**Background**

Research groups and drone integrators develop camera navigation on small aircraft that often land hard. A supplier to these builders wants a ready-to-fly open-frame quadcopter, 260 mm across the motor diagonal, with 5 inch propellers. It is a middle-priced product: cost matters, but less than mass and a clear camera view.

**Goals**

- Fly at 850 g or less without payload, on 22.2 V, and carry 140 g on top under 20 mm straps.
- Give three times the 850 g weight in thrust at 22.2 V, in 5 s bursts.
- Hover for 7 minutes without payload.
- Let no motor mount rise more than 0.5 mm at full thrust.
- Point one camera level ahead and one 45° down ahead, the latter with its central 30° free of the frame.
- Keep the battery on in a 30 g sideways knock.
- Let users change propellers with hand tools, and motors with a soldering iron as well.

**Constraints**

- 500 a year.
- With propellers on and no payload, it fits a case of 350 × 350 × 90 mm.
- Battery: 82 × 40 × 39 mm, 250 g, 1,500 mAh, XT60 plug.
- Computer: 65 × 30 mm, M2.5 holes on 58 × 23 mm.
- Radio: 46 × 49 × 9 mm, M2 threads on 35 × 38 mm, two 2.4 GHz antennas.
- GPS unit with compass: 19 × 19 mm.
- Cameras: 19 × 19 mm (M2 on 14 × 14 mm) and 10 × 13 mm (M1.6, 9.6 mm apart).
- Users may fit other motors (M3 on 16 × 16 mm or a 19 mm circle), other boards (M3 on 20 × 20 mm) and other propellers (5 mm bore).
- Dry weather up to 35 °C, with dust.
- The maker is a small machine shop that also assembles circuit boards. It has no carbon-fibre sheet and no budget for dedicated frame tooling.

# The design

**What 850 g asks of the frame and rotors**

Hovering takes 0.85 × 9.81 / 4 = 2.1 N a rotor, and three times the weight takes 6.3 N. A 30 g knock on the 250 g battery is 74 N sideways. The 260 mm diagonal puts the motors at ±91.5 and ±92.3 mm, so neighbouring 127 mm propellers pass 183 − 127 = 56 mm apart.

I could bolt four separate arms between two plates, so that a bent arm is a cheap spare. But a 54 × 70 × 2 mm clamp plate alone weighs 21 g, and it adds joints where the moment is highest. One plate therefore forms body and arms. The price is that one bent arm costs a whole bottom plate.

Without carbon sheet, I take aluminium 7075-T6 for all the plates. 6061 is about as stiff but bends for good at roughly half the stress. Each arm has two triangular pockets, which leave about 15 mm of metal at the narrowest sections. Taking that width along the whole 92 mm from body to motor, 8.5 N lifts the motor by 8.5 × 92³ / (3 × 72,000 × 80) = 0.38 mm in 4 mm plate. In 3 mm it would be 0.9 mm, so 4 mm it is. Stress at the inner pocket is only 8.5 × 75.5 / 40.5 = 16 MPa; in flight, stiffness decides.

The plates are routed from flat sheet, which needs no frame tooling. The arms' pockets have corners of 3.2 mm radius for the cutter, and the slots for tabs have small reliefs so that square tabs seat fully.

**The pack on top, control boards and cameras between**

Slung underneath, the battery would need legs over 39 mm long and would take the bad landings. I put it on a 2 mm top plate, with the computer ahead of it and the control boards, radio and cameras between the plates. Four turned 6061 standoffs hold the plates 30 mm apart. The board stack with its screws reaches 21 mm above the bottom plate, leaving 9 mm for leads.

Two strips of interlocking mushroom tape, 10 × 74 mm, hold the pack. The knock tips it with 74 N × 22.5 mm = 1.7 N m. At 0.1 MPa each strip pulls 74 N. If the pressed strip bears at its middle, 25 mm from the pulled one, the pair resists 1.85 N m; it bears nearer its outer edge, which adds some more. The tape is 3 mm thick, so the pack clears the 1.65 mm screw heads below it. But the tape wears and gathers dust, and a pack that comes off in flight can fall on someone. A 20 mm hook-and-loop strap therefore holds it as well on every flight, with or without a payload. If worn tape only stops the pack from sliding, the knock tips it over a strip's outer edge. The strap's far side pulls 37.5 mm inside that edge and its near side 2.5 mm outside, so the strap must bear 74 × 22.5 / 35 = 48 N.

The strap runs through the rear slots, 5 mm from the pack's middle. Right beside the standoffs, these slots would leave only 0.85 mm of plate at the screw holes, and the standoffs would bar the strap's way under the plate. I place them ahead of the standoffs, which the strap clears by 1.5 mm. For a payload the strap is let out to go over it, and a second one goes through the front slots. The battery's leads leave the pack ahead of both.

**Rotors that stay within the mass**

Direct drive needs no gears. I estimate 11,400 rpm and 0.025 N m a rotor at hover. Thrust goes with speed squared, so 21,000 rpm gives 2.08 × (21/11.4)² = 7 N, and 23,000 rpm on a full pack gives 8.5 N at about 0.10 N m. A 16 × 8 mm stator wound for 1,150 rpm/V gives 8.3 mN m an ampere, so 13 A makes 0.11 N m. A 22 × 7 mm stator would run cooler but has 1.65 times the volume, about 22 g more over four stators before their larger bells.

The wound stator, magnets and bearings are bought. We turn the aluminium base and cap, the steel flux ring that closes the magnetic circuit, and the shaft. The ground journal slides through two 3 × 7 × 3 mm bearings by hand, so assembly puts no press force through their balls. An end screw and washer carry the propeller's pull into the lower bearing, and an O-ring preloads the pair. A 2.5 mm hexagon in the shaft's top holds it while the user turns the M5 nut.

Propellers are moulded, two of each hand so that their torques balance. That is 1,000 of each a year, enough to justify two moulds. I choose PA6 because polycarbonate freezes in our mould before it fills the 0.4 mm trailing edge.

**Boards, view and compass**

Four speed controllers on the arms would hang over the pockets, since the edge members are only 5.5 mm wide. One 38 × 54 mm board drives all four motors instead, and three thin leads run along each arm. An aluminium spreader lies on its transistors through thermal pads. The 30 × 40 mm flight controller sits above; both boards ride in silicone grommets on the 20 × 20 mm pattern. After a 5 s burst it cuts the battery's current to 20 A. Bursts draw about 54 A, within the XT60's 60 A.

The cameras sit in a cage of tabbed 2 mm plates, with bays of 20.3 and 10.7 mm for the 19 and 10 mm cameras. The tilted bar reaches 7 mm forward and up. From the lens front, the nearest part of the nose rim then lies about 23° off the axis, outside the 15° that the brief protects.

The radio has its own deck behind the stack, on 8.5 mm posts. Its screws enter from below, and the deck's screws are countersunk so that it lies flat. The GPS unit stands on two 20 mm posts at the tail, with its compass about 78 mm from the joint between the power plugs. Two crossed 62 mm dipoles stand out above the propeller plane.

**Putting it together**

Motors are built first and screwed on from below. Camera foot, radio deck and speed controller follow. The motor leads are soldered and tied before the rest of the board stack goes on, and then come the standoffs. The cage is bonded in its foot, but its upper tabs stay dry, so the top plate lifts off. Leads to that plate have plugs and service loops. The battery is pressed on and strapped down next, and it is plugged in only once the propellers are tight.

A propeller change takes a spanner and a hexagon key. A motor change takes four screws, a cable tie and three soldered leads.

**Against the brief**

- Motor diagonal and propellers: met, at 260 mm and 127 mm.
- Mass: I estimate 813 g with leads and the battery strap, of which the plates are about 275 g. To be weighed.
- Thrust: 28 N at 22.2 V against 25 N needed. To be tested.
- Payload: met by calculation, with the battery's 20 mm strap let out over it and the front slots free for a second. 990 g in all needs 0.029 N m a motor against 0.04 N m rated. Handling to be tested.
- Hover: 80% of 1.5 Ah at an estimated 8 A gives 9 minutes. To be tested.
- Motor rise: 0.38 mm by calculation on a full pack, without the body's own bend, which has to be worked out and stay within the other 0.12 mm. To be tested.
- Camera directions and clear view: met, at 0° and 45° down, with the rim 23° off the axis against 15°.
- Battery knock: 1.85 against 1.7 N m for the tape alone, a thin margin; with worn tape the strap has to bear 48 N. To be tested.
- Hard landings: not shown. An arm bends for good at about 500 × 40.5 / 75.5 = 268 N on its motor; the buyer must name a drop height to check against.
- Case: met, at 310 × 312 × 83 mm with the strap doubled over the pack.
- Bought units and users' parts: met; every listed hole pattern and the 5 mm propeller seat are there.
- Servicing: met, with the tools allowed.
- Heat and dust: I estimate the winding at 210 °C after a burst in 35 °C air, with class 220 wire, too near to count on; the burst's heat balance has to be worked out. To be tested. Bearing shields are the only dust seals; the boards still need a coating.
- Volume: the processes suit 500 a year. Cost: not costed; quotes for the moulds and bought parts are needed before release.

Some weak spots stay open. The arms should ring near 130 Hz, about 7,800 rpm, which the rotors pass on the way to hover; a sum with their true widths must show it clear of hover's 190 Hz. The pack has no fuse, because a blown one would drop the aircraft; a cut-out would do the same, so whether to accept the fire risk of a short is a question for the buyer. Steel screws sit under the compass, so it must be calibrated in place; brass ones should replace them.

design.py (build123d, millimetres) builds the pieces and their assembly, and ends with product, the parts list, where each made piece names the folder of its shop programs. Its other words: bodies: what moves as one, the first standing still; joins: how the copies of a body hold; joints: a tree, each at 0 in the pose drawn; flexible: thin and springy; cables: drawn only; order: each copy with the way it comes from, and how far; show: about six seconds of the product at work; in_place: wound, tied or threaded where it sits; yearly: how many are made in a year; spec: the ratings, loads, sizes and flows of such a product; drives: what moves each axis; tools: tool points with their payload; balances: it walks, flies, swims or balances. Part 1 of 2:

FILE: design.py
"""Open-frame quadcopter, mm, for 5 inch propellers. The nose points to -y, +x is its left."""
import math

from build123d import *


# Fasteners: head diameter and height, key size
BUTTON = {2.5: (4.7, 1.4, 1.5), 3: (5.7, 1.65, 2)}  # ISO 7380
PAN = {1.6: (3.2, 1.3), 2: (4, 1.6)}  # ISO 7045
SUNK_D = 6.72  # ISO 10642 M3
M3_CLEAR, M25_CLEAR, M2_CLEAR, M16_CLEAR = 3.2, 2.7, 2.2, 1.8
M3_CORE, M2_CORE = 2.5, 1.6
SUNK_CLEAR = 3.4
DRILL_POINT = 118

# Plates and decks
PLATE_STOCK = "aluminium 7075-T6"
BOTTOM_T, PLATE_T, EDGE_BREAK, POCKET_R = 4, 2, 0.4, 3.2
TAB_PLAY, RELIEF_R, RELIEF_IN = 0.15, 0.85, 0.58
SLOT_RELIEF = (0.78, 0.28)  # from the end and from the side; the reliefs lie in the long sides, so that the ends locate the tab
POST_D, POST_THREAD, POST_DRILL = 5, 7.5, 9.5
STANDOFF_L, STANDOFF_GRID = 30, (42, 66)
BELLY = BUTTON[3][1]  # it stands on its screw heads
FLOOR = BELLY + BOTTOM_T
CEILING = FLOOR + STANDOFF_L
ROOF = CEILING + PLATE_T

# Bottom plate; an arm's sizes run along it from the centre, and across it
MOTOR_X, MOTOR_Y, PAD_D = 91.5, 92.3, 30
ARM_L = math.hypot(MOTOR_X, MOTOR_Y)
ARM_TIP_W, ARM_TAPER, MEMBER_W, BLEND_R = 17, 0.13, 5.5, 5
LARGE_POCKET = (54.5, 88.5, 5.4)  # corner centres: inner station, outer station, the corner at the diagonal
SMALL_POCKET = (106.1, 91.5, 0.9)
PAD_SQUARE, PAD_CIRCLE, MOUNT_CIRCLE, PAD_BORE = 16, 19, 13, 6  # M3 on 16 x 16 and 19; the slots reach in to the motor's circle
HULL = [(24.2, -105.3), (27, -45), (27, 45), (25.2, 80), (22, 95.5)]
NOSE_R, TAIL_R, RIM_W, SPINE_W = 21, 2, 3.2, 11
NOSE_BAY = [(13, -44), (30, -56.5), (30, -110)]
NOSE_BAY_ROOT = -49
TAIL_BAY = [(16, 45), (30, 55), (30, 92)]
TAIL_BAY_ROOT, EAR_R = 51, 5
LOBE_AT, LOBE_R, LOBE_BLEND_R = (13, 96), 9.5, 1.8  # the tail's cross bar swells into each window
SPARE_HOLES, TIE_HOLES = [(0, -30), (0, -40)], [(-10, -41), (10, -41)]

# Top plate
TOP_L, TOP_W, TOP_WAIST_W, TOP_TAIL_W, TOP_NOSE_W, TOP_END_R = 210, 57, 52, 48.5, 50, 22
TOP_NOSE_TAPER, TOP_TAIL_STEP = -60, (67, 75)
STRAP_Y, STRAP_X, STRAP_SLOT, STRAP_EAR, EAR_RAMP = (-12, 19), 24.7, (22, 2.5), 21, 3.5  # for 20 mm straps, which pass between the standoffs
TOP_WINDOWS = [(-12, 13, 22), (14, 13, 22), (40, 13, 22), (-54, 16, 24)]  # y, width, length
TOP_SPARE, TOP_TAIL_SLOT, TOP_TAIL_SLOT_L = (7, 80), (9.5, 95.5), 6
GPS_WAY, GPS_WAY_D, WAY_GROMMET = (4, 60), 8, (11, 5, 1.5)  # passes the GPS plug; grommet: diameter, bore, lip

# Camera cage
CAGE_Y, CAGE_L, SMALL_BAY, LARGE_BAY, CAGE_R = -85, 32, 10.7, 20.3, 1
CAGE_H = STANDOFF_L - PLATE_T
CAGE_X = (SMALL_BAY + LARGE_BAY) / 2 + PLATE_T
DIVIDER_X = -CAGE_X + SMALL_BAY + PLATE_T
CAGE_Z = FLOOR + PLATE_T + CAGE_H / 2
UPRIGHTS_X = (-CAGE_X, DIVIDER_X, CAGE_X)
UPPER_TABS, LOWER_TABS, CAGE_TAB = (-7, 11), (-5, 7), 7
FOOT_Y, FOOT_SIZE, FOOT_R, FOOT_SCREWS_Y = -84, (42, 26), 2, (-81, -91)
FOOT_HOLE, FOOT_WINDOW = (10.5, -88), (-11.2, -90, 5.5, 9)
PIVOT_Y, TILT_SLOT = -9.5, (1, 8.5, 6, -25)  # for a pilot camera; slot: place, length, angle
LARGE_BAR = dict(y=10, z=0, tilt=0, bay=LARGE_BAY, high=24, tab=7.5, tabs=10.5, way=10, reach=0)
SMALL_BAR = dict(y=-0.5, z=-1, tilt=45, bay=SMALL_BAY, high=14, tab=4, tabs=7, way=4, reach=7)  # reaches forward, so that its lens looks past the nose rim
CAMERA, CAMERA_GRID, CAMERA_LENS = (19, 19, 9), 14, (13, 10)
TRACKER, TRACKER_PITCH, TRACKER_LENS = (10, 13, 3.5), 9.6, (7, 9)

# Radio
DECK_Y, DECK_SIZE, DECK_R, DECK_POST_L = 61.5, (48, 51), 2, 8.5
DECK_POSTS = [(-11, 42), (11, 42), (-8.5, 73), (8.5, 73)]
DECK_WINDOW = (57.5, 16, 14)  # y, width, length
DECK_Z = FLOOR + DECK_POST_L
RADIO, RADIO_STEP, RADIO_CAN, RADIO_CAN_PITCH = (46, 49, 6), (38, 44, 1.5), (28, 13, 1), 18
RADIO_Z = DECK_Z + PLATE_T
RADIO_PORTS, RADIO_PORT = [(-9, -19), (-15.5, -19), (-9, 19), (9, 19)], (5, 4, 1.5)
RADIO_GRID, RADIO_THREAD = (35, 38), 3.6  # M2 from under the deck

# GPS
GPS_Y, GPS_PLATE, GPS_R, GPS_POST_L = 78, 28, 2, 20
GPS_POSTS = [(0, 69.5), (0, 78)]
GPS_BODY, GPS_PATCH, GPS_TAPE_T = (19, 19, 9), (17.5, 17.5, 2), 1
GPS_Z = ROOF + GPS_POST_L + PLATE_T

# Antennas: half-wave dipoles on stems, outside the deck, crossed, and clear above the propeller
ANTENNAS = [(13, 90, 59), (18, 73, -20)]  # x, y, heading
DIPOLE, ANTENNA_STEM, ANTENNA_Z = (3.5, 62), (2.4, 10), 4
ANTENNA_FOOT, ANTENNA_STUD, M5_CLEAR, M5_THIN_NUT_H = (8, 6.5), (5, 5.5), 5.2, 2.7

# Companion computer, on the 58 x 23 pattern
COMPUTER_Y, COMPUTER, COMPUTER_R, COMPUTER_GRID, COMPUTER_SLOT_L = -66, (30, 65, 1.6), 3, (23, 58), 4.5
COMPUTER_CHIPS = [(0.5, 11.5, 12, 12), (8.5, -10.5, 10, 12.5)]
COMPUTER_SOCKETS, COMPUTER_SOCKET = (21.5, 6.5, -9), (4.5, 8.5, 2.4)
COMPUTER_PORTS, COMPUTER_PORT = [(4, 7), (-4, 7), (4, 17), (-4, 17)], (6, 4, 2)
SPACER_L = 4.5
COMPUTER_Z = ROOF + SPACER_L

# Battery and its XT60 plugs
BATTERY_Y, BATTERY, BATTERY_R, BATTERY_PANEL = 14, (40, 82, 39), 2, (34, 57, 0.2)
BATTERY_PAD, BATTERY_PAD_X = (10, 74, 3), 12.5
BATTERY_STRAP = (20, 1.2)  # width, thickness
XT_AT, XT_LEAN = (37, 11, 49), 30  # an in-line pair that stands free on its leads, with room for two hands, over 70 mm from the compass
XT_BODY, XT_PINS, XT_KEY, XT_WALL, XT_PINCH = (8, 15.6), 7.2, 2.4, 0.7, 0.02
XT_SHROUD, XT_DEPTH, XT_GRIP, XT_CAP = 16, 7, 9, 5  # a cap covers the solder cups of each half

# Board stack, on the 20 x 20 M3 pattern
STACK_Y, STACK_GRID, BOARD_T, BOARD_R = 4, 20, 1.6, 3
GROMMET_D, GROMMET_WAIST, GROMMET_LIP, THIN_NUT_H = 6, 4, 1.8, 1.5  # thin nuts clamp the screws to the plate
GROMMET_H = BOARD_T + 2 * GROMMET_LIP
ESC_SIZE, FC_SIZE = (38, 54), (30, 40)
SPREADER, SPREADER_Y, SPREADER_NOTCH, STACK_SPACER_L = (28, 42, 1.5), -4, (12, 5), 2.5  # 1.8 mm clear of the motor pads and of the capacitor's legs
ESC_Z = FLOOR + THIN_NUT_H + GROMMET_LIP
SPREADER_Z = FLOOR + THIN_NUT_H + GROMMET_H
FC_Z = SPREADER_Z + SPREADER[2] + STACK_SPACER_L + GROMMET_LIP
BRIDGE_Y, PHASE_PITCH, PHASE_X, PHASE_HOLE = (-19.8, 0), 4, 17.1, 1.6  # front and rear motor
FET_X, THERMAL_PAD = 13, (4.5, 11.5, 1)  # squeezed by a sixth; they overhang the spreader's edge and insulate it
INLET, INLET_HOLE = [(8.6, 23.4), (14.8, 23.4)], 3  # plus, minus
CAN_D, CAN_L, CAN_AT, CAN_LEGS, CAN_REACH, CAN_WIRE, CAN_HOLE = 10, 16, (1.5, 25.4), 5, 2.2, 0.6, 1
CAN_HOLES = [(CAN_AT[0] + CAN_REACH, CAN_AT[1] - 1.2 - k * CAN_LEGS) for k in (0, 1)]
SH_PITCH, SH_SIDE, SH_TOP_W, SH_TOP_H, SH_END = 1, (10, 6.2, 2.9), 2.9, 6.2, 1  # JST SH sockets with their plugs
ESC_SOCKET_Y, FC_SOCKET_Y, SH_SIDE_BACK = -25.2, -18.2, 1.6
FC_PORTS = {"computer": (0, -16.8), "radio": (-5.1, 16.8), "gps": (5.6, 16.8)}
PORT_WAYS, GPS_PORT_WAYS = 7, 6  # computer and radio share one pin-out; the GPS has another, and so another plug

# Motor, 16 x 8 stator; heights from the pad
BASE_D, BASE_H, SHOULDER_D, TUBE_D, TUBE_TOP, LAND_D = 19.2, 3, 9.6, 8.4, 10.5, 6
LEAD_SLOT_W, LEAD_SLOT_FROM, LEAD_SLOT_R = 4.6, 5.2, 1.1
BEARING_BORE, BEARING_D, BEARING_W, BEARING_INNER_D, BEARING_SEAT = 3, 7, 3, 4.3, 6.99  # 683 in an N7 seat
STATOR_D, STATOR_H, STATOR_Z, SLOTS, YOKE_D, TOOTH_W, SHOE_T, SLOT_MOUTH = 16, 8, 4.8, 12, 10, 1.3, 0.5, 0.9
END_TURN, COIL_GAP, CROSSOVER = 0.95, 0.05, (5.4, 6.8, 0.25)  # crossovers: radii, height
TURNS, WIRE_D, SLOT_COAT = 11, 0.355, 0.1  # turns a tooth, wound on an epoxy coat
POLES, AIR_GAP, MAGNET_T, MAGNET_W, BOND = 14, 0.2, 1, 2.95, 0.04
BELL_D, BAND_Z, BAND_H, RING_SPIGOT_D, RING_PRESS, BELL_TOP, BELL_R = 21, 4.8, 4, 19.7, 0.07, 15, 2  # the cap still grips the ring when hot
RING_BORE = STATOR_D + 2 * (AIR_GAP + MAGNET_T)
RING_TOP = STATOR_Z + STATOR_H
CAP_ROOM_D, CAP_CEILING, CAP_HUB_D, CAP_HUB_Z = 17.2, 14.2, 7.6, RING_TOP
RETAINER_D, RETAINER_BORE, RETAINER_H = 20.4, 17, 1
MAGNET_SLOT = (3, 1.2)  # between the retainer's teeth, which space the magnets: width, height
SHIM_T, ORING_CORD, ORING_GAP, END_WASHER_T = 0.2, 1, 0.85, 0.4
FLANGE_Z = TUBE_TOP + SHIM_T + ORING_GAP
JOURNAL_D = BEARING_BORE - 0.01  # ground; it slides through both bearings by hand, so that no force passes their balls
FLANGE_D, SEAT_D, PROP_SHAFT_D, SHAFT_TOP = 6.5, 5.03, 5, 24.8
SHAFT_RELIEF, SHAFT_KEY, SHAFT_KEY_DEPTH, SHAFT_PILOT = (3.9, 18.8, 20.4), 2.5, 1.8, (2.55, 2.3)  # a key holds the shaft against the spanner
END_THREAD, END_DRILL = 4.4, 5.6  # M2 for the end screw, which is set with threadlocker
NUT_AF, NUT_H, NUT_CRIMP = 8, 3.4, (1.4, 0.2)  # crimped at half height, so that it locks two pitches below the end of the thread
CHAMFER = 0.2

# Propeller 5 x 4.3, three blades; heights from the hub's underside
HUB_D, HUB_H, HUB_BORE, HUB_DRAFT, HUB_CORE, BLADES, CAMBER = 13.2, 6, 5.02, 1, (4.5, 1.4, 66, 4.4), 3, 0.04
PROPELLER_STOCK = "PA6"  # nylon fills the thin edges, in which polycarbonate freezes
NOSE_LAND, TAIL_LAND = 0.3, 0.4  # the mould parts on these
GATE_R, GATE_D = 5.5, 1.2  # on the hub's free rim behind a blade, outside the circle of the nut's corners
BLADE = [  # radius, leading edge (across, height), trailing edge (across, height), thickness; the first rows flare into the hub
    (5.2, -3.2, 4.3, 3.7, 1.0, 3.9),
    (7, -2.6, 4.6, 3.4, 0.9, 3.2),
    (9, -2.5, 4.9, 3.7, 0.7, 2.8),
    (13, -2.9, 5.2, 4.7, 0.1, 2.4),
    (18, -3.5, 5.3, 6.1, -0.5, 2.1),
    (24, -4.2, 5.4, 7.5, -0.8, 1.9),
    (30, -4.7, 5.4, 8.2, -0.7, 1.7),
    (36, -5.0, 5.4, 8.2, -0.2, 1.5),
    (42, -5.2, 5.3, 7.8, 0.4, 1.4),
    (48, -5.3, 5.2, 7.3, 0.9, 1.3),
    (53.5, -5.3, 5.1, 6.7, 1.3, 1.2),
    (58, -5.2, 4.9, 6.1, 1.7, 1.1),
    (61.5, -4.7, 4.6, 5.2, 2.0, 1.0),
    (63.4, -3.2, 4.2, 3.0, 2.6, 0.9)]

# Rotors: name, side, end, turn seen from above (1 is anticlockwise), angle of a blade
ROTORS = [("front right", -1, -1, 1, 9), ("rear right", -1, 1, -1, 76), ("rear left", 1, 1, 1, 93), ("front left", 1, -1, -1, 26)]
PHASE_D, PHASE_GAP, POWER_D, SIGNAL_D = 1.4, 1.45, 3.4, 1.6  # leads
TIE_W, TIE_T, TIE_STATION = 2.5, 0.6, {1: 72, -1: 98}
LASH_Z = 18  # where the power leads are tied to the rear left standoff
COAX_D, COAX_Z, SLACK_Z = 1.1, 28.6, 9  # heights of the service loops

ON_FLOOR = (Align.CENTER, Align.CENTER, Align.MIN)
HANGING = (Align.CENTER, Align.CENTER, Align.MAX)
TO_RIGHT = (Align.MIN, Align.CENTER)


def grid(w, l, y=0):
    return [(sx * w / 2, y + sy * l / 2) for sy in (-1, 1) for sx in (-1, 1)]


def both_sides(half):
    return half + [(-x, y) for x, y in reversed(half)]


def arm_angle(side, end):
    return math.degrees(math.atan2(end * MOTOR_Y, side * MOTOR_X))


def arm_half(station):
    return ARM_TIP_W / 2 + ARM_TAPER * (ARM_L - station)


def point_depth(d):
    return d / 2 / math.tan(math.radians(DRILL_POINT / 2))


def kinks(sketch):
    """The vertices at which a sketch's edges meet at an angle."""
    ends = [(e @ t, e % t) for e in sketch.edges() for t in (0, 1)]
    meeting = [(v, [way for at, way in ends if (at - Vector(v)).length < 1e-4]) for v in sketch.vertices()]
    return [v for v, (a, b) in meeting if a.cross(b).length > 0.01]


def half_section(points):
    """A half section (radius, height) to revolve about z."""
    with BuildSketch(Plane.XZ) as s:
        Polygon(*points, align=None)
    return s.sketch


def tab_slot(length):
    """The slot for a tab, along x, with its corners relieved for the cutter."""
    w, l = PLATE_T + TAB_PLAY, length + TAB_PLAY
    with BuildSketch() as s:
        Rectangle(l, w)
        with Locations(*grid(l - 2 * SLOT_RELIEF[0], w - 2 * SLOT_RELIEF[1])):
            Circle(RELIEF_R)
    return s.sketch


def tabbed(length, high, tab, upper, lower, reach=0):
    """A plate with tabs on its upper and lower edge, relieved at their roots; reach lengthens it toward +x."""
    with BuildSketch() as s:
        with Locations((reach / 2, 0)):
            Rectangle(length + reach, high)
        for way, places in ((1, upper), (-1, lower)):
            with Locations(*[(x, way * (high + PLATE_T) / 2) for x in places]):
                Rectangle(tab, PLATE_T)
            with Locations(*[(x + k * (tab / 2 + RELIEF_IN), way * (high / 2 + RELIEF_IN)) for x in places for k in (-1, 1)]):
                Circle(RELIEF_R, mode=Mode.SUBTRACT)
    return s.sketch


def xt_shape(inset=0):
    """The keyed outline of an XT60 plug."""
    w, l = XT_BODY[0] / 2 - inset, XT_BODY[1] / 2 - inset
    with BuildSketch() as s:
        Polygon(*both_sides([(w, -l), (w, l - XT_KEY), (w - XT_KEY, l)]), align=None)
        fillet(s.vertices(), 1.2 - inset)
    return s.sketch


# Frame

def hull():
    with BuildSketch() as s:
        Polygon(*both_sides(HULL), align=None)
        fillet(s.vertices().group_by(Axis.Y)[0], NOSE_R)
    return s.sketch


def bay_window(bay, root):
    """The left window of the nose or the tail, between the spine and the rim."""
    outline = hull()
    with BuildSketch() as s:
        add(outline)
        offset(amount=-RIM_W, kind=Kind.INTERSECTION)
        corners = [(SPINE_W / 2, root), *bay, (SPINE_W / 2, bay[-1][1])]
        Polygon(*(corners if root > 0 else corners[::-1]), align=None, mode=Mode.INTERSECT)
        with Locations(DECK_POSTS[-1]):
            Circle(EAR_R, mode=Mode.SUBTRACT)
        if root > 0:
            with Locations(LOBE_AT):
                Circle(LOBE_R, mode=Mode.SUBTRACT)
            fillet([v for v in kinks(s) if v.Y > LOBE_AT[1] - LOBE_R], LOBE_BLEND_R)
        fillet(kinks(s), POCKET_R)
    return s.sketch


def truss_pockets():
    """The two pockets of an arm along +x; the diagonal runs between them."""
    with BuildSketch() as s:
        for way, (first, second, corner) in ((-1, LARGE_POCKET), (1, SMALL_POCKET)):
            edge = [(u, way * (arm_half(u) - MEMBER_W - POCKET_R)) for u in (first, second)]
            with BuildSketch():
                Polygon(*edge, (first, corner), align=None)
                offset(amount=POCKET_R)
    return s.sketch


def make_bottom_plate():
    body, pockets = hull(), truss_pockets()
    windows = [bay_window(NOSE_BAY, NOSE_BAY_ROOT), bay_window(TAIL_BAY, TAIL_BAY_ROOT)]
    arms = [Rot(0, 0, arm_angle(side, end)) for _, side, end, *_ in ROTORS]
    pads = grid(2 * MOTOR_X, 2 * MOTOR_Y)
    with BuildPart() as p:
        with BuildSketch() as plan:
            add(body)
            fillet(plan.vertices().group_by(Axis.Y)[-1], TAIL_R)
            with Locations(*arms):
                Polygon((0, -arm_half(0)), (ARM_L, -ARM_TIP_W / 2), (ARM_L, ARM_TIP_W / 2), (0, arm_half(0)), align=None)
            with Locations(*pads):
                Circle(PAD_D / 2)
            fillet(kinks(plan), BLEND_R)
            with Locations(*arms):
                add(pockets, mode=Mode.SUBTRACT)
            for window in windows:
                add([window, window.mirror(Plane.YZ)], mode=Mode.SUBTRACT)
        extrude(amount=BOTTOM_T)
        chamfer(p.edges().group_by(Axis.Z)[-1], EDGE_BREAK)
        with BuildSketch():
            with Locations(*pads):
                Circle(PAD_BORE / 2)
                with GridLocations(PAD_SQUARE, PAD_SQUARE, 2, 2):
                    Circle(M3_CLEAR / 2)
                with PolarLocations((PAD_CIRCLE + MOUNT_CIRCLE) / 4, 4):
                    SlotCenterToCenter((PAD_CIRCLE - MOUNT_CIRCLE) / 2, M3_CLEAR)
            with Locations(*grid(STACK_GRID, STACK_GRID, STACK_Y), *DECK_POSTS, *SPARE_HOLES, *[(0, y) for y in FOOT_SCREWS_Y]):
                Circle(M3_CLEAR / 2)
            with Locations(*TIE_HOLES):
                Circle(M2_CLEAR / 2)
        extrude(amount=BOTTOM_T, mode=Mode.SUBTRACT)
        with Locations(*[Pos(x, y) * Rot(180, 0, 0) for x, y in grid(*STANDOFF_GRID)]):
            CounterSinkHole(SUNK_CLEAR / 2, SUNK_D / 2, counter_sink_angle=90)
    return p.part


def make_top_plate():
    waist, tail = TOP_WAIST_W / 2, TOP_TAIL_W / 2
    half = [(TOP_NOSE_W / 2, -TOP_L / 2), (waist, TOP_NOSE_TAPER)]
    for y in STRAP_Y:
        a, b = y - STRAP_EAR / 2, y + STRAP_EAR / 2
        half += [(waist, a - EAR_RAMP), (TOP_W / 2, a), (TOP_W / 2, b), (waist, b + EAR_RAMP)]
    half += [(waist, TOP_TAIL_STEP[0]), (tail, TOP_TAIL_STEP[1]), (tail, TOP_L / 2)]
    slot = tab_slot(CAGE_TAB)
    with BuildPart() as p:
        with BuildSketch() as plan:
            Polygon(*both_sides(half), align=None)
            fillet([v for v in plan.vertices() if abs(v.Y) > TOP_L / 2 - 1], TOP_END_R)
            fillet(kinks(plan), POCKET_R)
            for y, w, l in TOP_WINDOWS:
                with Locations((0, y)):
                    RectangleRounded(w, l, POCKET_R, mode=Mode.SUBTRACT)
            with Locations(GPS_WAY):
                Circle(GPS_WAY_D / 2, mode=Mode.SUBTRACT)
        extrude(amount=PLATE_T)
        chamfer(p.edges().group_by(Axis.Z)[-1], EDGE_BREAK)
        with BuildSketch():
            with Locations(*[(k * STRAP_X, y) for k in (-1, 1) for y in STRAP_Y]):
                SlotOverall(*STRAP_SLOT, rotation=90)
            with Locations(*grid(*COMPUTER_GRID, COMPUTER_Y)):
                SlotOverall(COMPUTER_SLOT_L, M25_CLEAR, rotation=90)
            with Locations(*both_sides([TOP_TAIL_SLOT])):
                SlotOverall(TOP_TAIL_SLOT_L, M25_CLEAR, rotation=90)
            with Locations(*grid(*STANDOFF_GRID), *GPS_POSTS, *both_sides([TOP_SPARE])):
                Circle(M3_CLEAR / 2)
            with Locations(*[(x, CAGE_Y + y) for x in UPRIGHTS_X for y in UPPER_TABS]):
                add(slot, rotation=90)
            with Locations(*[(x, y) for x, y, _ in ANTENNAS]):
                Circle(M5_CLEAR / 2)
        extrude(amount=PLATE_T, mode=Mode.SUBTRACT)
    return p.part


def make_radio_deck():
    with BuildPart() as p:
        with BuildSketch():
            RectangleRounded(*DECK_SIZE, DECK_R)
            with Locations((0, DECK_WINDOW[0] - DECK_Y)):
                RectangleRounded(*DECK_WINDOW[1:], POCKET_R, mode=Mode.SUBTRACT)
            with Locations(*grid(*RADIO_GRID)):
                Circle(M2_CLEAR / 2, mode=Mode.SUBTRACT)
        extrude(amount=PLATE_T)
        with Locations(*[(x, y - DECK_Y, PLATE_T) for x, y in DECK_POSTS]):
            CounterSinkHole(SUNK_CLEAR / 2, SUNK_D / 2, counter_sink_angle=90)
    return p.part


def make_gps_plate():
    with BuildPart() as p:
        with BuildSketch():
            RectangleRounded(GPS_PLATE, GPS_PLATE, GPS_R)
        extrude(amount=PLATE_T)
        with Locations(*[(x, y - GPS_Y, PLATE_T) for x, y in GPS_POSTS]):
            CounterSinkHole(SUNK_CLEAR / 2, SUNK_D / 2, counter_sink_angle=90)
    return p.part


def make_camera_foot():
    slot = tab_slot(CAGE_TAB)
    with BuildPart() as p:
        with BuildSketch():
            RectangleRounded(*FOOT_SIZE, FOOT_R)
            with Locations((0, -FOOT_Y)):
                with Locations(*[(x, CAGE_Y + y) for x in UPRIGHTS_X for y in LOWER_TABS]):
                    add(slot, rotation=90, mode=Mode.SUBTRACT)
                with Locations(FOOT_HOLE, *[(0, y) for y in FOOT_SCREWS_Y]):
                    Circle(M3_CLEAR / 2, mode=Mode.SUBTRACT)
                with Locations(FOOT_WINDOW[:2]):
                    RectangleRounded(*FOOT_WINDOW[2:], CAGE_R, mode=Mode.SUBTRACT)
        extrude(amount=PLATE_T)
    return p.part


def upright():
    """A wall of the cage, x aft and y up, with the slots of both camera bars."""
    wall = tabbed(CAGE_L, CAGE_H, CAGE_TAB, UPPER_TABS, LOWER_TABS)
    slots = [(bar, tab_slot(bar["tab"])) for bar in (LARGE_BAR, SMALL_BAR)]
    with BuildSketch() as s:
        add(wall)
        for bar, slot in slots:
            with Locations(Pos(bar["y"], bar["z"]) * Rot(0, 0, 90 + bar["tilt"])):
                with GridLocations(bar["tabs"], 0, 2, 1):
                    add(slot, mode=Mode.SUBTRACT)
    return s.sketch


def make_side_plate():
    wall = upright()
    with BuildPart() as p:
        with BuildSketch():
            add(wall)
            with Locations((PIVOT_Y, 0)):
                Circle(M2_CLEAR / 2, mode=Mode.SUBTRACT)
            with Locations(TILT_SLOT[:2]):
                SlotOverall(TILT_SLOT[2], M2_CLEAR, rotation=TILT_SLOT[3], mode=Mode.SUBTRACT)
        extrude(amount=PLATE_T)
    return p.part


def make_divider():
    wall = upright()
    with BuildPart() as p:
        extrude(wall, amount=PLATE_T)
    return p.part


def camera_bar(bar, screws, clear):
    tabs = (-bar["tabs"] / 2, bar["tabs"] / 2)
    plate = tabbed(bar["high"], bar["bay"], bar["tab"], tabs, tabs, bar["reach"])
    with BuildPart() as p:
        with BuildSketch():
            add(plate, rotation=90)
            with Locations((0, bar["reach"])):
                Circle(bar["way"] / 2, mode=Mode.SUBTRACT)
                with Locations(*screws):
                    Circle(clear / 2, mode=Mode.SUBTRACT)
        extrude(amount=PLATE_T)
    return p.part


CAMERA_SCREWS = grid(CAMERA_GRID, CAMERA_GRID)
TRACKER_SCREWS = [(0, -TRACKER_PITCH / 2), (0, TRACKER_PITCH / 2)]


def make_large_bar():
    return camera_bar(LARGE_BAR, CAMERA_SCREWS, M2_CLEAR)


def make_small_bar():
    return camera_bar(SMALL_BAR, TRACKER_SCREWS, M16_CLEAR)


def post(length):
    """A round post with M3 in both ends; short ones are drilled or tapped through."""
    r, core, c = POST_D / 2, M3_CORE / 2, CHAMFER
    bore = [(1.5, 0)]
    if length > 2 * POST_THREAD:
        bore += [(1.5, POST_THREAD), (core, POST_THREAD)]
    if length > 2 * (POST_DRILL + M3_CORE):
        bore += [(core, POST_DRILL), (0, POST_DRILL + point_depth(M3_CORE))]
    outline = half_section([(r - c, 0), (r, c), (r, length - c), (r - c, length), *[(x, length - z) for x, z in bore], *bore[::-1]])
    with BuildPart() as p:
        revolve(outline, Axis.Z)
    return p.part


def make_standoff():
    return post(STANDOFF_L)


def make_deck_post():
    return post(DECK_POST_L)


def make_gps_post():
    return post(GPS_POST_L)


def ring(outer, bore, high):
    with BuildPart() as p:
        with BuildSketch():
            Circle(outer / 2)
            Circle(bore / 2, mode=Mode.SUBTRACT)
        extrude(amount=high)
    return p.part


def make_computer_spacer():
    return ring(POST_D, M25_CLEAR, SPACER_L)


# Motor

MOUNT_HOLES = [(MOUNT_CIRCLE / 2 * x, MOUNT_CIRCLE / 2 * y) for x, y in ((1, 0), (0, 1), (-1, 0), (0, -1))]
LEAD_ANGLE = 45


def make_motor_base():
    c, r, tube, seat, land = CHAMFER, BASE_D / 2, TUBE_D / 2, BEARING_SEAT / 2, LAND_D / 2
    outline = half_section([
        (seat + c, 0), (r - c, 0), (r, c), (r, BASE_H - 2 * c), (r - 2 * c, BASE_H), (SHOULDER_D / 2, BASE_H), (SHOULDER_D / 2, STATOR_Z),
        (tube, STATOR_Z), (tube, TUBE_TOP - c), (tube - c, TUBE_TOP), (seat + c, TUBE_TOP), (seat, TUBE_TOP - c), (seat, TUBE_TOP - BEARING_W),
        (land, TUBE_TOP - BEARING_W), (land, BEARING_W), (seat, BEARING_W), (seat, c)])
    with BuildPart() as p:
        revolve(outline, Axis.Z)
        with BuildSketch():
            with Locations(*MOUNT_HOLES):
                Circle(1.5)
            with PolarLocations(LEAD_SLOT_FROM, 1, LEAD_ANGLE):
                RectangleRounded(r, LEAD_SLOT_W, LEAD_SLOT_R, align=TO_RIGHT)
        extrude(amount=BASE_H, mode=Mode.SUBTRACT)
    return p.part


def make_stator_core():
    with BuildPart() as p:
        with BuildSketch():
            Circle(STATOR_D / 2)
            Circle(STATOR_D / 2 - SHOE_T, mode=Mode.SUBTRACT)
            with PolarLocations(0, SLOTS, 180 / SLOTS):
                Rectangle(STATOR_D, SLOT_MOUTH, align=TO_RIGHT, mode=Mode.SUBTRACT)
            with PolarLocations(0, SLOTS):
                Rectangle((STATOR_D - SHOE_T) / 2, TOOTH_W, align=TO_RIGHT)
            Circle(YOKE_D / 2)
            Circle((TUBE_D + BOND) / 2, mode=Mode.SUBTRACT)
        extrude(amount=STATOR_H)
    return p.part


def make_winding():
    """Twelve coils that fill their slots, and the ring of crossovers that links them under the core."""
    inner, outer = YOKE_D / 2 + COIL_GAP, (STATOR_D / 2 - SHOE_T) * math.cos(math.pi / SLOTS)
    ring_from, ring_to, ring_h = CROSSOVER
    with BuildPart() as coil:
        for r in (inner, outer):
            with BuildSketch(Plane.YZ.offset(r)):
                with Locations((0, STATOR_H / 2)):
                    RectangleRounded(2 * (r * math.tan(math.pi / SLOTS) - COIL_GAP), STATOR_H + 2 * END_TURN, END_TURN)
        loft()
        Box(STATOR_D, TOOTH_W, STATOR_H, align=ON_FLOOR, mode=Mode.SUBTRACT)
    with BuildPart() as p:
        with PolarLocations(0, SLOTS):
            add(coil.part)
        with BuildSketch(Plane.XY.offset(-END_TURN / 2)):
            Circle(ring_to)
            Circle(ring_from, mode=Mode.SUBTRACT)
        extrude(amount=-END_TURN / 2 - ring_h)
    return p.part


def make_bell_cap():
    c, r, bore, hub, room = CHAMFER, BELL_D / 2, PROP_SHAFT_D / 2, CAP_HUB_D / 2, CAP_ROOM_D / 2
    skirt, rim = (RING_SPIGOT_D - RING_PRESS) / 2, BAND_Z + BAND_H
    with BuildPart() as p:
        with BuildSketch(Plane.XZ) as s:
            Polygon((skirt + c, rim), (r, rim), (r, BELL_TOP), (bore, BELL_TOP), (bore, CAP_HUB_Z + c), (bore + c, CAP_HUB_Z), (hub, CAP_HUB_Z),
                    (hub, CAP_CEILING), (room, CAP_CEILING), (room, RING_TOP), (skirt, RING_TOP), (skirt, rim + c), align=None)
            fillet(s.vertices().group_by(Axis.Y)[-1].sort_by(Axis.X)[-1], BELL_R)
        revolve(axis=Axis.Z)
    return p.part


def make_flux_ring():
    c, bore, spigot, step = CHAMFER, RING_BORE / 2, RING_SPIGOT_D / 2, BAND_Z + BAND_H
    outline = half_section([(bore, BAND_Z + c), (bore + c, BAND_Z), (BELL_D / 2, BAND_Z), (BELL_D / 2, step), (spigot, step),
                            (spigot, RING_TOP - c), (spigot - c, RING_TOP), (bore + c, RING_TOP), (bore, RING_TOP - c)])
    with BuildPart() as p:
        revolve(outline, Axis.Z)
    return p.part


def make_retainer():
    """Its teeth stand in the flux ring's bore, one between each two magnets."""
    bore, spigot, low, top = RETAINER_BORE / 2, (RING_BORE - BOND) / 2, BAND_Z - RETAINER_H, BAND_Z + MAGNET_SLOT[1]
    outline = half_section([(bore, low), (RETAINER_D / 2, low), (RETAINER_D / 2, BAND_Z), (spigot, BAND_Z), (spigot, top), (bore, top)])
    with BuildPart() as p:
        revolve(outline, Axis.Z)
        with BuildSketch(Plane.XY.offset(BAND_Z)):
            with PolarLocations(0, POLES):
                Rectangle(RETAINER_D / 2, MAGNET_SLOT[0], align=TO_RIGHT)
        extrude(amount=MAGNET_SLOT[1], mode=Mode.SUBTRACT)
    return p.part


def make_magnet():
    with BuildPart() as p:
        with BuildSketch():
            Circle((RING_BORE - BOND) / 2)
            Circle(STATOR_D / 2 + AIR_GAP, mode=Mode.SUBTRACT)
            Rectangle(RING_BORE, MAGNET_W, align=TO_RIGHT, mode=Mode.INTERSECT)
        extrude(amount=STATOR_H)
    return p.part


def make_shaft():
    """Journal for both bearings, flange and press seat for the cap, 5 mm propeller seat with M5."""
    c, journal, seat, r = CHAMFER, JOURNAL_D / 2, SEAT_D / 2, PROP_SHAFT_D / 2
    neck, neck_from, neck_to = SHAFT_RELIEF
    pilot, pilot_z = SHAFT_PILOT[0] / 2, SHAFT_TOP - SHAFT_PILOT[1]
    outline = half_section([
        (1, 0), (journal - c, 0), (journal, c), (journal, FLANGE_Z), (FLANGE_D / 2, FLANGE_Z), (FLANGE_D / 2, CAP_HUB_Z), (seat, CAP_HUB_Z),
        (seat, BELL_TOP - c), (r, BELL_TOP), (r, neck_from), (neck / 2, neck_from), (neck / 2, neck_to), (r, neck_to), (r, SHAFT_TOP - 2 * c),
        (r - 2 * c, SHAFT_TOP), (pilot, SHAFT_TOP), (pilot, pilot_z), (0, pilot_z - point_depth(2 * pilot)),
        (0, END_DRILL + point_depth(M2_CORE)), (M2_CORE / 2, END_DRILL), (M2_CORE / 2, END_THREAD), (1, END_THREAD)])
    with BuildPart() as p:
        revolve(outline, Axis.Z)
        with BuildSketch(Plane.XY.offset(SHAFT_TOP)):
            RegularPolygon(SHAFT_KEY / 2, 6, major_radius=False)
        extrude(amount=-SHAFT_KEY_DEPTH, mode=Mode.SUBTRACT)
    return p.part


def make_bearing_inner():
    return ring(BEARING_INNER_D, BEARING_BORE, BEARING_W)


def make_bearing_outer():
    """Outer ring with its balls and shields."""
    r, shield, inner, sunk = BEARING_D / 2, BEARING_D / 2 - 0.6, BEARING_INNER_D / 2 + 0.05, 0.3
    outline = half_section([(shield, 0), (r, 0), (r, BEARING_W), (shield, BEARING_W), (shield, BEARING_W - sunk), (inner, BEARING_W - sunk), (inner, sunk), (shield, sunk)])
    with BuildPart() as p:
        revolve(outline, Axis.Z)
    return p.part


def make_oring():
    with BuildPart() as p:
        Torus((BEARING_BORE + ORING_CORD) / 2, ORING_CORD / 2)
    return p.part


# Propellers

def camber_line(row, steps=(0, 0.02, 0.07, 0.16, 0.3, 0.5, 0.75, 1)):
    """Points (across, height, thickness) from the round nose to the thin trailing edge of a clockwise blade."""
    _, y0, z0, y1, z1, thick = row
    swell = lambda t: 2.6 * math.sqrt(t) * (1 - t)
    return [(y0 + (y1 - y0) * t, z0 + (z1 - z0) * t + 4 * CAMBER * (y1 - y0) * t * (1 - t),
             NOSE_LAND + (TAIL_LAND - NOSE_LAND) * t + (thick - NOSE_LAND) * swell(t)) for t in steps]


def blade_section(row, hand):
    line = camber_line(row)
    upper, lower = ([(-hand * y, z + way * t / 2) for y, z, t in line] for way in (1, -1))
    with BuildSketch(Plane.YZ.offset(row[0])) as s:
        with BuildLine():
            Spline(*upper)
            Line(upper[-1], lower[-1])
            Spline(*lower[::-1])
            Line(lower[0], upper[0])
        make_face()
    return s.sketch


def blade(hand):
    """hand: 1 lifts when it turns anticlockwise, -1 clockwise."""
    sections = [blade_section(row, hand) for row in BLADE]
    with BuildPart() as p:
        loft(sections)
    return p.part


def propeller(hand):
    one = blade(hand)
    lean = HUB_H * math.tan(math.radians(HUB_DRAFT))
    core_r, core_w, core_arc, core_depth = HUB_CORE
    with BuildPart() as p:
        Cone(HUB_D / 2, HUB_D / 2 - lean, HUB_H, align=ON_FLOOR)
        fillet(p.edges().group_by(Axis.Z)[-1], 0.3)
        with PolarLocations(0, BLADES):
            add(one)
        Cylinder(HUB_BORE / 2, HUB_H, align=ON_FLOOR, mode=Mode.SUBTRACT)  # snug on the 5 mm seat
        Cone(HUB_BORE / 2 + CHAMFER, HUB_BORE / 2, 2 * CHAMFER, align=ON_FLOOR, mode=Mode.SUBTRACT)
        with BuildSketch():  # cored from below, with a rib behind each blade
            with BuildLine(mode=Mode.PRIVATE) as middle:
                CenterArc((0, 0), core_r, -core_arc / 2, core_arc)
            with PolarLocations(0, BLADES, 180 / BLADES):
                SlotArc(middle.wire(), core_w)
        extrude(amount=core_depth, taper=1, mode=Mode.SUBTRACT)
    return p.part


def make_propeller_cw():
    return propeller(-1)


def make_propeller_ccw():
    return propeller(1)  # two of each hand, so that their torques balance


# Board stack

PHASE_PADS = [[(side * PHASE_X, BRIDGE_Y[end > 0] + end * k * PHASE_PITCH) for k in (-1, 0, 1)] for _, side, end, *_ in ROTORS]


def board(size, holes=()):
    with BuildPart() as p:
        with BuildSketch():
            RectangleRounded(*size, BOARD_R)
            for d, places in [(GROMMET_WAIST, grid(STACK_GRID, STACK_GRID)), *holes]:
                with Locations(*places):
                    Circle(d / 2, mode=Mode.SUBTRACT)
        extrude(amount=BOARD_T)
    return p.part


def make_speed_controller():
    return board(ESC_SIZE, [(PHASE_HOLE, sum(PHASE_PADS, [])), (INLET_HOLE, INLET), (CAN_HOLE, CAN_HOLES)])


def make_flight_controller():
    return board(FC_SIZE)


def make_heat_spreader():
    w, l, t = SPREADER
    with BuildPart() as p:
        with BuildSketch() as s:
            with Locations((0, SPREADER_Y)):
                Rectangle(w, l)
            with Locations((0, SPREADER_Y - l / 2)):
                Rectangle(SPREADER_NOTCH[0], 2 * SPREADER_NOTCH[1], mode=Mode.SUBTRACT)
            fillet(s.vertices(), 1.5)
            with Locations(*grid(STACK_GRID, STACK_GRID)):
                Circle(SUNK_CLEAR / 2, mode=Mode.SUBTRACT)
        extrude(amount=t)
    return p.part


def lipped_ring(hole, panel, outer, bore, lip):
    """A grommet; z = 0 is the underside of its panel."""
    r, waist, way = outer / 2, hole / 2, bore / 2
    outline = half_section([(way, -lip), (r, -lip), (r, 0), (waist, 0), (waist, panel), (r, panel), (r, panel + lip), (way, panel + lip)])
    with BuildPart() as p:
        revolve(outline, Axis.Z)
    return p.part


def make_grommet():
    return lipped_ring(GROMMET_WAIST, BOARD_T, GROMMET_D, 3, GROMMET_LIP)


def make_cable_grommet():
    return lipped_ring(GPS_WAY_D, PLATE_T, *WAY_GROMMET)


def make_capacitor():
    """Lies along -x on the board, its legs bent down into their holes."""
    with BuildPart() as p:
        with Locations((CAN_AT[0], CAN_AT[1], CAN_D / 2)):
            Cylinder(CAN_D / 2, CAN_L, rotation=(0, 90, 0), align=HANGING)
        fillet(p.edges().filter_by(GeomType.CIRCLE), 0.6)
        for k, (x, y) in zip((1, -1), CAN_HOLES):
            with BuildLine() as leg:
                root = (CAN_AT[0] - 1, CAN_AT[1] + k * CAN_LEGS / 2, CAN_D / 2)
                FilletPolyline(root, (x, *root[1:]), (x, y, 1.5), (x, y, -BOARD_T), radius=0.8)
            with BuildSketch(Plane(root, z_dir=(1, 0, 0))):
                Circle(CAN_WIRE / 2)
            sweep(path=leg.wire())
    return p.part


# Bought units

def block(size, radius=0):
    with BuildPart() as p:
        Box(*size, align=ON_FLOOR)
        if radius:
            fillet(p.edges().filter_by(Axis.Z), radius)
    return p.part


def top_socket(ways):
    return block((ways * SH_PITCH + 2 * SH_END, SH_TOP_W, SH_TOP_H))


def make_battery():
    with BuildPart() as p:
        Box(*BATTERY, align=ON_FLOOR)
        fillet(p.edges(), BATTERY_R)
        with Locations((0, 0, BATTERY[2])):
            Box(*BATTERY_PANEL, align=ON_FLOOR)
    return p.part


def make_lead_plug():
    """The aircraft's half of the XT60 pair; z = 0 is its mouth."""
    shroud, cap, inside = xt_shape(), xt_shape(XT_WALL / 2), xt_shape(XT_WALL)
    with BuildPart() as p:
        extrude(shroud, amount=XT_SHROUD, dir=(0, 0, -1))
        extrude(cap, amount=XT_SHROUD + XT_CAP, dir=(0, 0, -1))
        extrude(inside, amount=XT_DEPTH, dir=(0, 0, -1), mode=Mode.SUBTRACT)
    return p.part


def make_battery_plug():
    grip, cap, nose = xt_shape(), xt_shape(XT_WALL / 2), xt_shape(XT_WALL - XT_PINCH)
    with BuildPart() as p:
        extrude(grip, amount=XT_GRIP, dir=(0, 0, 1))
        extrude(cap, amount=XT_GRIP + XT_CAP, dir=(0, 0, 1))
        extrude(nose, amount=XT_DEPTH, dir=(0, 0, -1))
    return p.part


def make_computer():
    w, l, t = COMPUTER
    with BuildPart() as p:
        with BuildSketch():
            RectangleRounded(w, l, COMPUTER_R)
            with Locations(*grid(*COMPUTER_GRID)):
                Circle(M25_CLEAR / 2, mode=Mode.SUBTRACT)
        extrude(amount=t)
        for x, y, a, b in COMPUTER_CHIPS:
            with Locations((x, y, t)):
                Box(a, b, 1, align=ON_FLOOR)
        with Locations(*[(COMPUTER_SOCKET[0] / 2 - w / 2 + 0.5, y, t) for y in COMPUTER_SOCKETS]):
            Box(*COMPUTER_SOCKET, align=ON_FLOOR)
        with Locations(*COMPUTER_PORTS):
            Box(*COMPUTER_PORT, align=HANGING)
    return p.part


def make_radio():
    step_top = RADIO[2] + RADIO_STEP[2]
    with BuildPart() as p:
        Box(*RADIO, align=ON_FLOOR)
        with Locations((0, 0, RADIO[2])):
            Box(*RADIO_STEP, align=ON_FLOOR)
        fillet(p.edges().filter_by(Axis.Z), 1.5)
        with Locations((0, 0, step_top)), GridLocations(0, RADIO_CAN_PITCH, 1, 2):
            Box(*RADIO_CAN, align=ON_FLOOR)
        with Locations(*[(x, y, step_top) for x, y in RADIO_PORTS]):
            Box(*RADIO_PORT, align=ON_FLOOR)
        with Locations(*grid(*RADIO_GRID)):
            Cylinder(1, RADIO_THREAD, align=ON_FLOOR, mode=Mode.SUBTRACT)
    return p.part


def band(inside, width, thick):
    """A closed band round an outline (y, z)."""
    with BuildPart() as p:
        with BuildSketch(Plane.YZ):
            Polygon(*inside, align=None)
            offset(amount=thick)
            Polygon(*inside, align=None, mode=Mode.SUBTRACT)
        extrude(amount=width / 2, both=True)
    return p.part


def make_lead_tie():
    """Lashes both power leads, which run along x, crosswise to a standoff; its plane leans 45 degrees."""
    r, post, leads = POST_D / 2, (POST_D / math.sqrt(2) + TIE_W / 2), POWER_D * math.sqrt(2) + TIE_W / 2
    half = [(-r - POWER_D, leads - POWER_D / 2), (-r - POWER_D / 2, leads), (r / 2, post), (r, post - r / 2)]
    return band([*half, *[(y, -z) for y, z in reversed(half)]][::-1], TIE_W, TIE_T)


def make_cable_tie():
    w = MEMBER_W / 2 + 0.02
    return band(both_sides([(w, -BOTTOM_T), (w, PHASE_D / 2), (w - PHASE_D / 2, PHASE_D + 0.1)]), TIE_W, TIE_T)


def make_battery_strap():
    """Runs under the top plate, up through its slots and over the pack; z = 0 is the plate's underside."""
    width, thick = BATTERY_STRAP
    way, top = STRAP_X - thick / 2, PLATE_T + BATTERY_PAD[2] + BATTERY[2] + BATTERY_PANEL[2]
    return band(both_sides([(way, 0), (way, PLATE_T), (BATTERY[0] / 2 + 0.1, top)]), width, thick)


def make_gps():
    with BuildPart() as p:
        Box(*GPS_BODY, align=ON_FLOOR)
        with Locations((0, 0, GPS_BODY[2])):
            Box(*GPS_PATCH, align=ON_FLOOR)
        fillet(p.edges().filter_by(Axis.Z), 1)
    return p.part


def make_antenna():
    """z = 0 bears on the deck; the dipole points along +x, and its lead leaves through the stud."""
    (foot_d, foot_h), (stud_d, stud_l), (stem_d, stem_l), (d, l) = ANTENNA_FOOT, ANTENNA_STUD, ANTENNA_STEM, DIPOLE
    outline = half_section([(0, 0), (stem_d / 2, 0), (stem_d / 2, stem_l - 1), (d / 2, stem_l), (d / 2, stem_l + l - 0.5), (d / 2 - 0.5, stem_l + l), (0, stem_l + l)])
    with BuildPart() as rod:
        revolve(outline, Axis.Z)
    with BuildPart() as p:
        Cylinder(foot_d / 2, foot_h, align=ON_FLOOR)
        fillet(p.edges().group_by(Axis.Z)[-1], 1)
        Cylinder(stud_d / 2, stud_l, align=HANGING)
        with Locations((0, 0, ANTENNA_Z)):
            add(rod.part, rotation=(0, 90, 0))
    return p.part


def camera(size, lens, screws, thread):
    d, l = lens
    with BuildPart() as p:
        Box(*size, align=ON_FLOOR)
        fillet(p.edges().filter_by(Axis.Z), 1)
        with Locations((0, 0, size[2])):
            Cylinder(d / 2 - 0.5, l, align=ON_FLOOR)
        with Locations((0, 0, size[2] + l)):
            Cylinder(d / 2, l / 3, align=HANGING)
            Cone(d / 5, d / 2 - 1, 0.8, align=HANGING, mode=Mode.SUBTRACT)
        with Locations(*screws):
            Cylinder(thread / 2, 2 * thread - 0.4, align=ON_FLOOR, mode=Mode.SUBTRACT)
    return p.part


# Standard parts

def button_screw(d, length):
    head, high, key = BUTTON[d]
    with BuildPart() as p:
        with BuildSketch(Plane.XZ):
            with BuildLine():
                Polyline((0.4 * d, high), (0, high), (0, -length), (d / 2, -length), (d / 2, 0), (head / 2, 0), (head / 2, 0.25))
                RadiusArc((head / 2, 0.25), (0.4 * d, high), -0.6 * head)
            make_face()
        revolve(axis=Axis.Z)
        with BuildSketch(Plane.XY.offset(high)):
            RegularPolygon(key / 2, 6, major_radius=False)
        extrude(amount=-0.65 * high, mode=Mode.SUBTRACT)
    return p.part


def sunk_screw(length):
    outline = half_section([(0, -length), (1.5, -length), (1.5, 1.5 - SUNK_D / 2), (SUNK_D / 2, 0), (0, 0)])
    with BuildPart() as p:
        revolve(outline, Axis.Z)
        with BuildSketch():
            RegularPolygon(1, 6, major_radius=False)
        extrude(amount=-1.1, mode=Mode.SUBTRACT)
    return p.part


def pan_screw(d, length):
    head, high = PAN[d]
    with BuildPart() as p:
        Cylinder(head / 2, high, align=ON_FLOOR)
        fillet(p.edges().group_by(Axis.Z)[-1], high / 2)
        Cylinder(d / 2, length, align=HANGING)
        with Locations((0, 0, high)), PolarLocations(0, 2, angular_range=180):
            Box(d, d / 5, high / 2, align=HANGING, mode=Mode.SUBTRACT)
    return p.part

def nut(d, flats, high, collar=0):
    corner, bevel = flats / math.sqrt(3), flats / 16
    turned = half_section([(d / 2, 0), (flats / 2, 0), (corner, bevel), (corner, high - bevel), (flats / 2, high), (d / 2, high)])
    with BuildPart() as p:
        with BuildSketch():
            RegularPolygon(flats / 2, 6, major_radius=False)
        extrude(amount=high)
        revolve(turned, Axis.Z, mode=Mode.INTERSECT)
        if collar:
            with Locations((0, 0, high)):
                Cone(0.47 * flats, 0.4 * flats, collar, align=ON_FLOOR)
                Cylinder(d / 2, collar, align=ON_FLOOR, mode=Mode.SUBTRACT)
    return p.part


def make_propeller_nut():
    plain = nut(5, NUT_AF, NUT_H)
    with BuildPart() as p:
        add(plain)
        with Locations((0, 0, NUT_H / 2)), PolarLocations(NUT_AF / 2, 3, 30):
            Cylinder(NUT_CRIMP[0] / 2, 2 * NUT_CRIMP[1], rotation=(0, 90, 0), mode=Mode.SUBTRACT)
    return p.part


# Places

FLIP = Rot(180, 0, 0)
PADS = [Pos(side * MOTOR_X, end * MOTOR_Y, FLOOR) for _, side, end, *_ in ROTORS]
STATORS = [pad * Rot(0, 0, math.degrees(math.atan2(-end, -side)) - LEAD_ANGLE) for pad, (_, side, end, *_) in zip(PADS, ROTORS)]
BELLS = [pad * Rot(0, 0, angle) for pad, (*_, angle) in zip(PADS, ROTORS)]
STACK = grid(STACK_GRID, STACK_GRID, STACK_Y)
COMPUTER_HOLES = grid(*COMPUTER_GRID, COMPUTER_Y)
ESC_TOP, FC_TOP = ESC_Z + BOARD_T, FC_Z + BOARD_T
PLUGS_AT = Pos(*XT_AT) * Rot(XT_LEAN, 0, 0)
LASH_AT = Pos(*grid(*STANDOFF_GRID)[-1], LASH_Z)


def bar_place(bar, x):
    """z = 0 is the bar's back, and its camera looks along +z."""
    return Pos(x, CAGE_Y + bar["y"], CAGE_Z + bar["z"]) * Rot(90 + bar["tilt"], 0, 0) * Pos(0, 0, -PLATE_T / 2)


def wall_place(x):
    return Location(Plane((x - PLATE_T / 2, CAGE_Y, CAGE_Z), x_dir=(0, 1, 0), z_dir=(1, 0, 0)))


def member_place(side, end, station):
    """On top of the arm's outer edge member, x along it."""
    way = -side * end
    across = way * (arm_half(station) - MEMBER_W / 2 * math.hypot(1, ARM_TAPER))
    return Rot(0, 0, arm_angle(side, end)) * Pos(station, across, FLOOR) * Rot(0, 0, -way * math.degrees(math.atan(ARM_TAPER)))


LARGE_AT = bar_place(LARGE_BAR, (DIVIDER_X + CAGE_X) / 2)
SMALL_AT = bar_place(SMALL_BAR, (DIVIDER_X - CAGE_X) / 2)
TRACKER_AT = SMALL_AT * Pos(0, SMALL_BAR["reach"])

if __name__ == "__main__":
    m3x7, m3x8, m3x10, m3x25 = (button_screw(3, length) for length in (7, 8, 10, 25))
    m25x12, sunk6, sunk10 = button_screw(2.5, 12), sunk_screw(6), sunk_screw(10)
    m2x4, m2x5, m16x4 = pan_screw(2, 4), pan_screw(2, 5), pan_screw(1.6, 4)
    lock_nut, thin_nut, small_nut, prop_nut = nut(3, 5.5, 2.4, 1.6), nut(3, 5.5, THIN_NUT_H), nut(2.5, 5, 2, 0.75), make_propeller_nut()
    standoff, deck_post, gps_post, spacer, side_plate = make_standoff(), make_deck_post(), make_gps_post(), make_computer_spacer(), make_side_plate()
    base, core, winding, outer, inner = make_motor_base(), make_stator_core(), make_winding(), make_bearing_outer(), make_bearing_inner()
    cap, flux_ring, retainer, magnet, shaft, oring = make_bell_cap(), make_flux_ring(), make_retainer(), make_magnet(), make_shaft(), make_oring()
    shim, end_washer = ring(BEARING_INNER_D, BEARING_BORE, SHIM_T), ring(BEARING_INNER_D, M2_CLEAR, END_WASHER_T)
    clockwise, anticlockwise, tie, antenna = make_propeller_cw(), make_propeller_ccw(), make_cable_tie(), make_antenna()
    grommet, stack_spacer, thermal_pad = make_grommet(), ring(GROMMET_D, M3_CLEAR, STACK_SPACER_L), block(THERMAL_PAD)
    side_socket, port_socket, battery_pad, antenna_nut = block(SH_SIDE), top_socket(PORT_WAYS), block(BATTERY_PAD, 1), nut(5, NUT_AF, M5_THIN_NUT_H)
    assembly = Compound(children=[
        Pos(0, 0, BELLY) * make_bottom_plate(),  # Bottom plate-1
        Pos(0, 0, CEILING) * make_top_plate(),  # Top plate-1
        *[Pos(x, y, FLOOR) * standoff for x, y in grid(*STANDOFF_GRID)],  # Standoff
        *[Pos(x, y, BELLY) * FLIP * sunk10 for x, y in grid(*STANDOFF_GRID)],  # Standoff screw
        *[Pos(x, y, ROOF) * m3x8 for x, y in grid(*STANDOFF_GRID)],  # Top screw
        *[at * base for at in STATORS],  # Motor base
        *[at * Pos(x, y, -BOTTOM_T) * FLIP * m3x7 for at in STATORS for x, y in MOUNT_HOLES],  # Motor screw
        *[at * Pos(0, 0, STATOR_Z) * core for at in STATORS],  # Stator core
        *[at * Pos(0, 0, STATOR_Z) * winding for at in STATORS],  # Winding
        *[at * Pos(0, 0, z) * outer for at in PADS for z in (0, TUBE_TOP - BEARING_W)],  # Bearing outer ring
        *[at * Pos(0, 0, z) * inner for at in PADS for z in (0, TUBE_TOP - BEARING_W)],  # Bearing inner ring
        *[at * shaft for at in BELLS],  # Shaft
        *[at * cap for at in BELLS],  # Bell cap
        *[at * flux_ring for at in BELLS],  # Flux ring
        *[at * retainer for at in BELLS],  # Magnet retainer
        *[at * Rot(0, 0, 360 * k / POLES) * Pos(0, 0, STATOR_Z) * magnet for at in BELLS for k in range(POLES)],  # Magnet
        *[at * Pos(0, 0, TUBE_TOP) * shim for at in BELLS],  # Shim
        *[at * Pos(0, 0, FLANGE_Z - ORING_GAP / 2) * oring for at in BELLS],  # Preload ring
        *[at * Pos(0, 0, -END_WASHER_T) * end_washer for at in BELLS],  # End washer
        *[at * Pos(0, 0, -END_WASHER_T) * FLIP * m2x4 for at in BELLS],  # End screw
        *[at * Pos(0, 0, BELL_TOP) * anticlockwise for at in BELLS[0::2]],  # Propeller CCW
        *[at * Pos(0, 0, BELL_TOP) * clockwise for at in BELLS[1::2]],  # Propeller CW
        *[at * Pos(0, 0, BELL_TOP + HUB_H) * prop_nut for at in BELLS],  # Propeller nut
        *[member_place(side, end, TIE_STATION[side * end]) * tie for _, side, end, *_ in ROTORS],  # Cable tie
        Pos(0, FOOT_Y, FLOOR) * make_camera_foot(),  # Camera foot-1
        *[Pos(0, y, BELLY) * FLIP * m3x10 for y in FOOT_SCREWS_Y],  # Foot screw
        *[Pos(0, y, FLOOR + PLATE_T) * Rot(0, 0, 30) * lock_nut for y in FOOT_SCREWS_Y],  # Foot nut
        *[wall_place(x) * side_plate for x in (-CAGE_X, CAGE_X)],  # Camera side plate
        wall_place(DIVIDER_X) * make_divider(),  # Camera divider-1
        LARGE_AT * make_large_bar(),  # Large camera bar-1
        SMALL_AT * make_small_bar(),  # Small camera bar-1
        LARGE_AT * Pos(0, 0, PLATE_T) * camera(CAMERA, CAMERA_LENS, CAMERA_SCREWS, 2),  # Front camera-1
        TRACKER_AT * Pos(0, 0, PLATE_T) * camera(TRACKER, TRACKER_LENS, TRACKER_SCREWS, 1.6),  # Tracking camera-1
        *[LARGE_AT * Pos(x, y) * FLIP * m2x5 for x, y in CAMERA_SCREWS],  # Front camera screw
        *[TRACKER_AT * Pos(x, y) * FLIP * m16x4 for x, y in TRACKER_SCREWS],  # Tracking camera screw
        *[Pos(x, y, FLOOR) * deck_post for x, y in DECK_POSTS],  # Deck post
        *[Pos(x, y, BELLY) * FLIP * m3x8 for x, y in DECK_POSTS],  # Deck post screw
        Pos(0, DECK_Y, DECK_Z) * make_radio_deck(),  # Radio deck-1
        *[Pos(x, y, RADIO_Z) * sunk6 for x, y in DECK_POSTS],  # Deck screw
        Pos(0, DECK_Y, RADIO_Z) * make_radio(),  # Radio-1
        *[Pos(x, y, DECK_Z) * FLIP * m2x5 for x, y in grid(*RADIO_GRID, DECK_Y)],  # Radio screw
        *[Pos(x, y, BELLY) * FLIP * m3x25 for x, y in STACK],  # Stack screw
        *[Pos(x, y, FLOOR) * thin_nut for x, y in STACK],  # Stack foot nut
        *[Pos(x, y, z) * grommet for z in (ESC_Z, FC_Z) for x, y in STACK],  # Grommet
        Pos(0, STACK_Y, ESC_Z) * make_speed_controller(),  # Speed controller-1
        Pos(0, STACK_Y, ESC_TOP) * make_capacitor(),  # Capacitor-1
        Pos(0, STACK_Y, SPREADER_Z) * make_heat_spreader(),  # Heat spreader-1
        *[Pos(k * FET_X, STACK_Y + y, SPREADER_Z - THERMAL_PAD[2]) * thermal_pad for y in BRIDGE_Y for k in (-1, 1)],  # Thermal pad
        *[Pos(x, y, SPREADER_Z + SPREADER[2]) * stack_spacer for x, y in STACK],  # Stack spacer
        Pos(0, STACK_Y, FC_Z) * make_flight_controller(),  # Flight controller-1
        *[Pos(x, y, FC_TOP + GROMMET_LIP) * lock_nut for x, y in STACK],  # Stack nut
        *[Pos(0, STACK_Y + y, z) * side_socket for y, z in ((ESC_SOCKET_Y, ESC_TOP), (FC_SOCKET_Y, FC_Z - SH_SIDE[2]))],  # Stack socket
        *[Pos(0, STACK_Y, FC_TOP) * Pos(*FC_PORTS[name]) * port_socket for name in ("computer", "radio")],  # Port socket
        Pos(0, STACK_Y, FC_TOP) * Pos(*FC_PORTS["gps"]) * top_socket(GPS_PORT_WAYS),  # GPS socket-1
        *[Pos(x, y, ROOF) * spacer for x, y in COMPUTER_HOLES],  # Computer spacer
        Pos(0, COMPUTER_Y, COMPUTER_Z) * make_computer(),  # Companion computer-1
        *[Pos(x, y, COMPUTER_Z + COMPUTER[2]) * m25x12 for x, y in COMPUTER_HOLES],  # Computer screw
        *[Pos(x, y, CEILING) * FLIP * small_nut for x, y in COMPUTER_HOLES],  # Computer nut
        *[Pos(x, y, ROOF) * gps_post for x, y in GPS_POSTS],  # GPS post
        *[Pos(x, y, CEILING) * FLIP * m3x8 for x, y in GPS_POSTS],  # GPS post screw
        Pos(0, GPS_Y, GPS_Z - PLATE_T) * make_gps_plate(),  # GPS plate-1
        *[Pos(x, y, GPS_Z) * sunk6 for x, y in GPS_POSTS],  # GPS plate screw
        Pos(0, GPS_Y, GPS_Z) * block((*GPS_BODY[:2], GPS_TAPE_T), 1),  # GPS tape-1
        Pos(0, GPS_Y, GPS_Z + GPS_TAPE_T) * make_gps(),  # GPS unit-1
        Pos(*GPS_WAY, CEILING) * make_cable_grommet(),  # Cable grommet-1
        *[Pos(x, y, ROOF) * Rot(0, 0, heading) * antenna for x, y, heading in ANTENNAS],  # Antenna
        *[Pos(x, y, CEILING) * FLIP * antenna_nut for x, y, _ in ANTENNAS],  # Antenna nut
        *[Pos(k * BATTERY_PAD_X, BATTERY_Y, ROOF) * battery_pad for k in (-1, 1)],  # Battery pad
